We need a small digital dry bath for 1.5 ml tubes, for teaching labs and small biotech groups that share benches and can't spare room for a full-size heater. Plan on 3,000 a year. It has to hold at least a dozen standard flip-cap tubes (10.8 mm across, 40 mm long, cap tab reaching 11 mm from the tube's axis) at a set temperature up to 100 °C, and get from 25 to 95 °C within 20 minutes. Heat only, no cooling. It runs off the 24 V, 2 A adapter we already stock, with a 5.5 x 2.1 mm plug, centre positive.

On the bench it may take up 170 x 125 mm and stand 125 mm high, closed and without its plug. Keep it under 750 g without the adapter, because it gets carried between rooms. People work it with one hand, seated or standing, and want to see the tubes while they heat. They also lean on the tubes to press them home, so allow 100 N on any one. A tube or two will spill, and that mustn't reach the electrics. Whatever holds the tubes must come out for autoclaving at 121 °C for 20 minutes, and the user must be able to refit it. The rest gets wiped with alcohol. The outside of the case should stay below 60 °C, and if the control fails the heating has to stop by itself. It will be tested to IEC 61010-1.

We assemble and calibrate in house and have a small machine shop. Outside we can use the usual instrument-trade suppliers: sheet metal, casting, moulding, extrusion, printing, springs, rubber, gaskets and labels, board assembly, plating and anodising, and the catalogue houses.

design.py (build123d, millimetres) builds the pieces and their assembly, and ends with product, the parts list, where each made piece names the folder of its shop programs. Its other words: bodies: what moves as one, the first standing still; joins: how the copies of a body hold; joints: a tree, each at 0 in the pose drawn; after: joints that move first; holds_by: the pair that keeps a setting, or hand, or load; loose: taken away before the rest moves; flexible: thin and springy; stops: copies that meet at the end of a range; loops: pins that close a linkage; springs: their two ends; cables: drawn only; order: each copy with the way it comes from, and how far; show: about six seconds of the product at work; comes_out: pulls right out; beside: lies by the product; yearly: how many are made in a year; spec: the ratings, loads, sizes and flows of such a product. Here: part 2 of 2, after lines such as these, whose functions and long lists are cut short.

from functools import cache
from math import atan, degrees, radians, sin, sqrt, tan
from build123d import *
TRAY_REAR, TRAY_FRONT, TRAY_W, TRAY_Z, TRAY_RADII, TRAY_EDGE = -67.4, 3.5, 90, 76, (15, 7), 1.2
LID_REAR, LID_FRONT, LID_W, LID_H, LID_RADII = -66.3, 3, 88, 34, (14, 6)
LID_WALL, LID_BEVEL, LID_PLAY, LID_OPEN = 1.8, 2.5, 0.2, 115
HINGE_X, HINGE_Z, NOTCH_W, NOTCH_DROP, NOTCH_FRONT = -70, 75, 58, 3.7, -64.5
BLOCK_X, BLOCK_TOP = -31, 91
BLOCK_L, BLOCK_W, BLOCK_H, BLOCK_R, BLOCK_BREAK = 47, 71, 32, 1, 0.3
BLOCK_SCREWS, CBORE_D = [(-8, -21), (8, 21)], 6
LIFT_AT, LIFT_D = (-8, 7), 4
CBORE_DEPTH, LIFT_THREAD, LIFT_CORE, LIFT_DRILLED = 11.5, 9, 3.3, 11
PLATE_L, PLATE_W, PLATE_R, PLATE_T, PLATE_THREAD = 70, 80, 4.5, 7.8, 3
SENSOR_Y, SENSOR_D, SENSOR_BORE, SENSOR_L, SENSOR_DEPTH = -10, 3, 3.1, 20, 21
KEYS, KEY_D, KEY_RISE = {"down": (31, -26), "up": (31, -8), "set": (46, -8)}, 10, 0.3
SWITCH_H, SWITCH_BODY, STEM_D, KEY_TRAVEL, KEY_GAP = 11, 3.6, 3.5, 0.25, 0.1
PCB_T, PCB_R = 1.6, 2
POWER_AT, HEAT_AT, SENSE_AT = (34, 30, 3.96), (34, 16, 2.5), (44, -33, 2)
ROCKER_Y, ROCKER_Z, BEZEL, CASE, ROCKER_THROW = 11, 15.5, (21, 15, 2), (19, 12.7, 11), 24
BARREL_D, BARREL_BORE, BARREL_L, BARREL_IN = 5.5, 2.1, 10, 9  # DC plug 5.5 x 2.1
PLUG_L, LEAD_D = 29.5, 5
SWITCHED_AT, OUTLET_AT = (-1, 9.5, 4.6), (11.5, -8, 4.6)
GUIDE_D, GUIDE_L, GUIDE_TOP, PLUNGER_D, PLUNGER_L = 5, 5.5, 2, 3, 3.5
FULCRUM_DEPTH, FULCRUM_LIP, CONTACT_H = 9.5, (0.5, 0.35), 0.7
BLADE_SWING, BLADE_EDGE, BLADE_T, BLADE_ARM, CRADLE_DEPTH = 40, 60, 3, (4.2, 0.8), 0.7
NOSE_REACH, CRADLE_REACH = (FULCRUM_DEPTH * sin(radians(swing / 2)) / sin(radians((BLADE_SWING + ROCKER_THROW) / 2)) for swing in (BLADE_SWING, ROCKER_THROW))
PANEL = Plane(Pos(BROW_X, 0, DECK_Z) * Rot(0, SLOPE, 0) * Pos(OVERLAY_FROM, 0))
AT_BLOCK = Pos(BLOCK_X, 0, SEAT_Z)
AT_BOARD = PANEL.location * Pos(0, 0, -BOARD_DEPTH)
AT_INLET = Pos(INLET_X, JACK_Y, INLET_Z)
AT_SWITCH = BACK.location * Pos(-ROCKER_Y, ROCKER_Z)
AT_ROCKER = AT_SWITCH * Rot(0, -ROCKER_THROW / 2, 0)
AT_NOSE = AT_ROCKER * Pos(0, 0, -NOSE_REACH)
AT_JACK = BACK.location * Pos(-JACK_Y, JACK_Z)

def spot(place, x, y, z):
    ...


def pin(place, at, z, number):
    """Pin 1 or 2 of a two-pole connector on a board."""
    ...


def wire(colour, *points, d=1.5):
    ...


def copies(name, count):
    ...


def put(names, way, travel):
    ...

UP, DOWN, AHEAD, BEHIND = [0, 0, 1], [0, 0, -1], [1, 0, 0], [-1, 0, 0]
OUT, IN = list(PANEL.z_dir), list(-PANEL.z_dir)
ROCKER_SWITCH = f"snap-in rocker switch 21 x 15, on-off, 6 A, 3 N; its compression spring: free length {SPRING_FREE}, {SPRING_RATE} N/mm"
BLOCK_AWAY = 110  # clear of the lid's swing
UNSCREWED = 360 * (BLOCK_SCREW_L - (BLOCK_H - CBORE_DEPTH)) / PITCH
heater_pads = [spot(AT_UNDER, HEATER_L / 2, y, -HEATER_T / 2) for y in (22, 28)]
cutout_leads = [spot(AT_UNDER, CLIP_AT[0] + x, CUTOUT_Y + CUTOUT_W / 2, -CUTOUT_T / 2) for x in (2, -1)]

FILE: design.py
# Silicone wires: jack, fuse, switch, control board; from there through the cut-out and the heater
# They are soldered into the inlet board, and end in plugs on the control board and in receptacles on the switch
WIRES = [
    *[wire("red", (pin(AT_INLET, SWITCHED_AT, PCB_T, n), UP), ((-47 + 2 * n, 2 - 2 * n, 39), [0, 1, 0]), ((-46 + 2 * n, 21.5 - 7 * n, 22), DOWN),
           (spot(AT_SWITCH, 7 * n - 10.5, 0, -CASE[2] - 6), BEHIND)) for n in (1, 2)],
    *[wire(colour, (pin(AT_INLET, OUTLET_AT, PCB_T, n), UP), ((-32, -18 + 3 * n, 37), AHEAD), ((-5 - 3 * n, -4, 16), [0, 1, 0]),
           ((-28 - 3 * n, 20, 12), [0, 1, 0]), ((15, 22 + 3 * n, 25), AHEAD),
           (pin(AT_BOARD, POWER_AT, -PCB_T, n), OUT)) for n, colour in ((1, "red"), (2, "black"))],
    wire("white", (pin(AT_BOARD, HEAT_AT, -PCB_T, 1), IN), ((18, 14, 31), BEHIND), ((2, 21, 42), UP), (cutout_leads[0], [0, -1, 0])),
    wire("white", (cutout_leads[1], [0, 1, 0]), (heater_pads[0], BEHIND)),
    wire("white", (heater_pads[1], AHEAD), ((0, 26, 44), DOWN), ((22, 19, 31), AHEAD), (pin(AT_BOARD, HEAT_AT, -PCB_T, 2), OUT)),
    *[wire("yellow", (spot(AT_BLOCK, PLATE_L / 2, SENSOR_Y + n - 1.5, -PLATE_T / 2), AHEAD), ((10, -16 + 2 * n, 46), DOWN), ((32, -35 + 2 * n, 24), AHEAD),
           (pin(AT_BOARD, SENSE_AT, -PCB_T, n), OUT), d=0.9) for n in (1, 2)],
]
# The adapter's box lies at the far end of its lead
LEAD = {"d": LEAD_D, "finish": "black rubber", "through": [["plug", spot(AT_JACK, 0, 0, PLUG_L), BEHIND], ["plug", spot(AT_JACK, 0, -1, 70), BEHIND]]}

product = {
    "name": "Mini digital dry bath",
    "yearly": 3000,
    "pieces": {
        "Housing": {"folder": "housing", "material": "PC-ABS V0", "finish": "#dcdcd2 plastic"},
        "Base": {"folder": "base", "material": "PC-ABS V0", "finish": "black plastic"},
        "Lid": {"folder": "lid", "material": "PC", "finish": "clear"},
        "Collar": {"folder": "collar", "material": "PBT-GF30 V0", "finish": "#dcdfd8 plastic"},
        "Deck seal": {"folder": "deck_seal", "material": "foam", "finish": "#b5563c plastic"},  # closed-cell silicone sponge for 200 C
        "Plate seal": {"folder": "plate_seal", "material": "silicone", "finish": "#b5563c plastic"},
        "Bearing cap": {"folder": "bearing_cap", "material": "PC-ABS V0", "finish": "#dcdcd2 plastic"},
        "Block": {"folder": "block", "material": "aluminium 6061-T6", "finish": "aluminium"},
        "Heating plate": {"folder": "heating_plate", "material": "aluminium 6061-T6", "finish": "aluminium"},
        "Clip": {"folder": "clip", "material": "stainless spring steel 301", "finish": "stainless steel", "flexible": True},
        "Insulation": {"folder": "insulation", "material": "foam", "finish": "#b5563c plastic"},  # self-adhesive silicone foam for 200 C
        "Control board": {"folder": "control_board", "material": "FR4"},
        "Display pad": {"folder": "display_pad", "material": "foam", "finish": "black plastic"},
        "Inlet board": {"folder": "inlet_board", "material": "FR4"},
        "Overlay": {"folder": "overlay", "material": "PET", "finish": "#8f97bd plastic", "flexible": True},
        "Window": {"folder": "window", "material": "PC", "finish": "clear"},
        "Rating label": {"folder": "rating_label", "material": "PET", "finish": "white plastic"},
        "Polarity label": {"folder": "polarity_label", "material": "PET", "finish": "white plastic"},
        "Warning label": {"folder": "warning_label", "material": "PET", "finish": "#f2c500 plastic"},  # hot-surface symbol; adhesive for 120 C
        "Lifter": {"folder": "lifter", "material": "stainless steel 303", "finish": "stainless steel"},
        "Heater": {"bought": "self-adhesive polyimide foil heater 44 x 68, 24 V 40 W", "material": "polyimide", "finish": "#c8802a plastic", "grams": 3},
        "Thermal cut-out": {"bought": "one-shot thermal fuse in an insulating case 11 x 8 x 4, opens at 125 C, 5 A", "finish": "black plastic", "grams": 2},
        "Thermistor": {"bought": "NTC thermistor probe 3 x 20, 10 k 1%", "finish": "stainless steel", "grams": 1},
        "Display": {"bought": "chip-on-glass LCD 16 x 1, 72 x 20 x 5, on pins, with blue LED backlight, 5 V 0.1 W, for -20 to 70 C", "finish": "#1e9bff plastic", "grams": 16},
        "Key switch": {"bought": "tactile switch 6 x 6 x 11, 1.6 N", "finish": "black plastic", "grams": 0.3},
        "Key stem": {"bought": "tactile switch 6 x 6 x 11, 1.6 N", "finish": "black plastic", "grams": 0.1},
        "Power switch": {"bought": ROCKER_SWITCH, "finish": "black plastic", "grams": 3},
        "Rocker": {"bought": ROCKER_SWITCH, "finish": "black plastic", "grams": 1},
        "Rocker plunger": {"bought": ROCKER_SWITCH, "material": "PA6", "finish": "white plastic", "grams": 0.04},
        "Contact blade": {"bought": ROCKER_SWITCH, "material": "brass C260", "finish": "brass", "grams": 0.07},
        "Rocker spring": {"bought": ROCKER_SWITCH, "material": "spring steel", "finish": "steel", "grams": 0.06},
        "DC jack": {"bought": "board-mounted DC jack 5.5 x 2.1, 24 V 3 A", "finish": "black plastic", "grams": 2},
        "Inlet fuse": {"bought": "surface-mount fuse 6.1 x 2.7, 3 A slow", "finish": "white plastic", "grams": 0.1},
        "Inlet diode": {"bought": "surface-mount Schottky diode 7 x 6, 5 A 40 V", "finish": "black plastic", "grams": 0.2},
        "Plug": {"bought": "DC plug 5.5 x 2.1 on the lead of a 24 V 2 A adapter", "finish": "black plastic", "grams": 6},
        "Hex key": {"bought": "hexagon key 2.5, ISO 2936", "finish": "blackened steel", "grams": 3},
        "Foot": {"bought": "FOOT 10x3"},  # self-adhesive, soft polyurethane
        "Base screw": {"bought": "TAPPING 2.9x9.5"},
        "Collar screw": {"bought": "TAPPING 2.9x9.5"},
        "Board screw": {"bought": "TAPPING 2.2x6.5"},
        "Inlet screw": {"bought": "TAPPING 2.9x9.5"},
        "Wave washer": {"bought": "DIN137 M3"},
        "Plate screw": {"bought": "TAPPING 2.9x16"},
        "Clip screw": {"bought": "ISO7045 M3x5"},
        "Block screw": {"bought": "ISO4762 M3x25", "material": "stainless steel 304", "finish": "stainless steel"},
    },
    "bodies": {
        "frame": ["Housing-1"], "lid": ["Lid-1"], "block": ["Block-1"], "rocker": ["Rocker-1"], "plug": ["Plug-1"],
        "plunger": ["Rocker plunger-1"], "blade": ["Contact blade-1"],
        **{f"screw {n}": [f"Block screw-{n}"] for n in (1, 2)},
        **{f"{key} key": [stem] for key, stem in zip(KEYS, copies("Key stem", 3))},
    },
    "joins": [
        ["Heater-1", "Heating plate-1", "glue"], ["Thermistor-1", "Heating plate-1", "glue"], ["Insulation-1", "Heater-1", "glue"],
        ["Thermal cut-out-1", "Heating plate-1", "glue"],  # bedded in heat-conducting adhesive; the clip keeps it on when hot
        ["Power switch-1", "Base-1", "snap"], ["Lid-1", "Housing-1", "snap"],
        ["Display pad-1", "Control board-1", "glue"], ["Display-1", "Display pad-1", "glue"],
        ["Inlet fuse-1", "Inlet board-1", "solder"], ["Inlet diode-1", "Inlet board-1", "solder"],
        ["DC jack-1", "Inlet board-1", "solder"], ["Display-1", "Control board-1", "solder"],
        *[[switch, "Control board-1", "solder"] for switch in copies("Key switch", 3)],
        ["Window-1", "Overlay-1", "glue"], ["Overlay-1", "Housing-1", "glue"],
        ["Rating label-1", "Housing-1", "glue"], ["Polarity label-1", "Base-1", "glue"],
        ["Warning label-1", "Collar-1", "glue"],
        *[[cap, "Housing-1", "glue"] for cap in copies("Bearing cap", 2)],  # bedded in silicone adhesive, which seals them
        *[[foot, "Base-1", "glue"] for foot in copies("Foot", 4)],
    ],
    "joints": [
        {"name": "lid", "type": "hinge", "on": "frame", "moves": "lid", "at": [HINGE_X, 0, HINGE_Z], "axis": [0, -1, 0], "range": [0, LID_OPEN], "holds_by": "hand"},
        {"name": "power", "type": "hinge", "on": "frame", "moves": "rocker", "at": spot(AT_SWITCH, 0, 0, 0), "axis": UP, "range": [0, ROCKER_THROW],
         "holds_by": ["Rocker plunger-1", "Contact blade-1"]},
        {"name": "plunger", "type": "slide", "on": "rocker", "moves": "plunger", "at": spot(AT_NOSE, 0, 0, PLUNGER_L / 2), "axis": list(Plane(AT_ROCKER).z_dir),
         "range": [0, NOSE_REACH + CRADLE_REACH - FULCRUM_DEPTH]},
        {"name": "blade", "type": "hinge", "on": "frame", "moves": "blade", "at": spot(AT_SWITCH, 0, 0, -FULCRUM_DEPTH), "axis": DOWN, "range": [0, BLADE_SWING]},
        {"name": "plug", "type": "slide", "on": "frame", "moves": "plug", "at": spot(AT_JACK, 0, 0, 0), "axis": BEHIND, "range": [0, BARREL_L + 2], "loose": True},
        *[{"name": f"screw {n}", "type": "screw", "on": "frame", "moves": f"screw {n}", "at": spot(AT_BLOCK, *at, 0), "axis": UP, "pitch": 0.5,
           "range": [0, UNSCREWED], "comes_out": True, "after": {"lid": LID_OPEN}} for n, at in enumerate(BLOCK_SCREWS, 1)],
        {"name": "block", "type": "slide", "on": "frame", "moves": "block", "at": spot(AT_BLOCK, 0, 0, 0), "axis": UP, "range": [0, BLOCK_AWAY], "loose": True,
         "after": {"lid": LID_OPEN, "screw 1": UNSCREWED, "screw 2": UNSCREWED}},
        *[{"name": f"{key} key", "type": "slide", "on": "frame", "moves": f"{key} key", "at": spot(AT_BOARD, *at, SWITCH_BODY), "axis": IN, "range": [0, KEY_TRAVEL]}
          for key, at in KEYS.items()],
    ],
    # Open, the lid rests on the heels of its ears
    "stops": [{"joint": "lid", "at": at, "between": ["Lid-1", "Housing-1"]} for at in (0, LID_OPEN)]
             + [{"joint": "block", "at": 0, "between": ["Block-1", "Heating plate-1"]}]
             + [{"joint": "power", "at": at, "between": ["Contact blade-1", "Power switch-1"]} for at in (0, ROCKER_THROW)],
    # The spring keeps the plunger's nose seated in the blade's open cradle
    "loops": [{"between": ["plunger", "blade"], "type": "ball", "at": spot(AT_NOSE, 0, 0, 0)}],
    "springs": [{"copy": "Rocker spring-1", "from": ["rocker", spot(AT_ROCKER, 0, 0, GUIDE_TOP)], "to": ["plunger", spot(AT_NOSE, 0, 0, PLUNGER_L)]}],
    "cables": [LEAD, *WIRES],
    "beside": ["Lifter-1", "Hex key-1"],
    "order": [
        {"put": ["Housing-1"]}, put(copies("Bearing cap", 2), DOWN, 30),
        {"group": "controls", "steps": [{"put": ["Control board-1"]}, put("Display pad-1", OUT, 10), put("Display-1", OUT, 10),
                                        *[put([f"Key switch-{n}", f"Key stem-{n}"], OUT, 15) for n in (1, 2, 3)]]},
        put("@controls", IN, 100), put(copies("Board screw", 4), IN, 15),
        {"group": "heater", "steps": [
            {"put": ["Heating plate-1"]}, put("Heater-1", DOWN, 10), put("Thermistor-1", AHEAD, 25), put("Thermal cut-out-1", DOWN, 10),
            put("Clip-1", DOWN, 10), put("Clip screw-1", DOWN, 10), put("Insulation-1", DOWN, 10), put("Plate seal-1", UP, 10), put("Collar-1", UP, 10),
            put(copies("Wave washer", 4), DOWN, 10), put(copies("Plate screw", 4), DOWN, 25), put("Deck seal-1", UP, 25)]},
        put("@heater", DOWN, 90), put(copies("Collar screw", 4), DOWN, 70),
        {"group": "base", "steps": [
            {"put": ["Base-1"]}, put(["Power switch-1", "Rocker-1", "Rocker spring-1", "Rocker plunger-1", "Contact blade-1"], BEHIND, 20),
            {"group": "inlet", "steps": [{"put": ["Inlet board-1"]}, put("DC jack-1", DOWN, 10), put(["Inlet fuse-1", "Inlet diode-1"], UP, 10)]},
            {"put": ["@inlet"], "path": [[3, 0, 0], [0, 0, 40]]}, put(copies("Inlet screw", 2), UP, 15), put("Polarity label-1", BEHIND, 5)]},
        put("@base", DOWN, 50), put(copies("Base screw", 4), DOWN, 60), put(copies("Foot", 4), DOWN, 5),
        {"group": "keypad", "steps": [{"put": ["Overlay-1"]}, put("Window-1", IN, 5)]},
        put("@keypad", OUT, 10), put("Rating label-1", BEHIND, 5), put("Warning label-1", AHEAD, 5),
        put("Block-1", UP, 35), put(copies("Block screw", 2), UP, 40),
        put("Lid-1", UP, 20),  # with the lid upright, one stub is set in its bearing and the other snaps in down its ramp; an ear is prised inward to take the lid off
        put("Plug-1", BEHIND, 15), put(["Lifter-1", "Hex key-1"], UP, 15),
    ],
    "show": [
        {"move": {"power": ROCKER_THROW}, "seconds": 0.3}, {"move": {"lid": LID_OPEN}, "seconds": 1.5}, {"move": {"power": 0}, "seconds": 0.4},
        {"light": True, "seconds": 0.8}, {"move": {"set key": KEY_TRAVEL}, "seconds": 0.3}, {"move": {"set key": 0, "up key": KEY_TRAVEL}, "seconds": 0.3},
        {"move": {"up key": 0}, "seconds": 0.3}, {"move": {"lid": 0}, "seconds": 1.5}, {"light": True, "seconds": 0.8},
    ],
    "spec": {
        "size": [None, None, TRAY_Z + LID_H], "grams": 640, "volts": 24, "watts": 41, "hot": {"Heater-1": 110}, "range_c": [25, 100],
        "loads": [{"on": "Block-1", "newtons": 100, "way": DOWN}],  # a hand that presses tubes home and shuts their caps
        "mates": [["Block-1", "tube 1.5 hole"], ["Block-1", "M4"]],
        "acts": [
            {"act": "plug in", "joint": "plug", "from": BARREL_L + 2, "to": 0, "grip": "Plug-1", "at": spot(AT_JACK, 0, 0, 10), "hold": "Housing-1",
             "by": ["contact spring of the bought jack"], "curve": [[12, 0], [9, 0.5], [6, 9], [4, 6], [0.3, 6], [0, 15]], "source": "usual for barrel jacks"},
            {"act": "switch on", "joint": "power", "from": ROCKER_THROW, "to": 0, "grip": "Rocker-1", "at": spot(AT_SWITCH, -6, 0, 3), "hold": "Housing-1",
             "by": ["Rocker spring-1", ["Rocker plunger-1", "Contact blade-1"]], "curve": [[24, 3.1], [18, 1.8], [12, 0.5], [10, 0], [0.5, -2.1], [0, 2]], "source": "worked"},
            # The finger presses the overlay's key, which crosses its gap and then pushes the stem
            {"act": "key press", "joint": "set key", "from": 0, "to": KEY_TRAVEL, "grip": "Key stem-3", "at": spot(PANEL.location, *KEYS["set"], KEY_RISE), "hold": "Housing-1",
             "by": ["snap dome of the bought switch, under the film"], "curve": [[0, 0.5], [0.15, 2.7], [0.22, 2.1], [0.25, 3]], "source": "worked from the switch's rating and the film"},
            {"act": "open lid", "joint": "lid", "from": 0, "to": LID_OPEN, "grip": "Lid-1", "at": [-8, 0, TRAY_Z + LID_H - 6], "hold": "Housing-1",
             "by": ["weight"], "curve": [[0, 0.2], [30, 0.12], [60, 0], [90, -0.12], [LID_OPEN, -0.2]], "source": "worked"},
            {"act": "tube into hole", "mate": "tube 1.5", "from": 30, "to": 0, "grip": "Block-1", "at": [BLOCK_X, 0, BLOCK_TOP], "hold": "Housing-1",
             "by": ["weight"], "curve": [[30, -0.01], [1, -0.01], [0, 0.01]], "source": "worked"},
            {"act": "shut lid", "joint": "lid", "from": LID_OPEN, "to": 0, "grip": "Lid-1", "at": [-8, 0, TRAY_Z + LID_H - 6], "hold": "Housing-1",
             "by": ["weight"], "curve": [[LID_OPEN, 0.2], [90, 0.12], [60, 0], [30, -0.12], [0, -0.2]], "source": "worked"},
            {"act": "tube from hole", "mate": "tube 1.5", "from": 0, "to": 30, "grip": "Block-1", "at": [BLOCK_X, 0, BLOCK_TOP], "hold": "Housing-1",
             "by": ["weight"], "curve": [[0, 0.012], [1, 0.01], [30, 0.01]], "source": "worked"},
            {"act": "undo block screw with a key", "joint": "screw 1", "from": 0, "to": UNSCREWED, "grip": "Block screw-1",
             "at": spot(AT_BLOCK, *BLOCK_SCREWS[0], BLOCK_H - CBORE_DEPTH + 3), "hold": "Housing-1",
             "by": ["thread friction under preload"], "curve": [[0, 400], [20, 10], [UNSCREWED, 5]], "source": "usual for M3 tightened by hand"},
            {"act": "lift block by the lifter", "joint": "block", "from": 0, "to": BLOCK_H + 3, "grip": "Block-1", "at": spot(AT_BLOCK, *LIFT_AT, BLOCK_H), "hold": "Housing-1",
             "by": ["weight"], "curve": [[0, 2.2], [BLOCK_H + 3, 2]], "source": "worked"},
        ],
    },
}
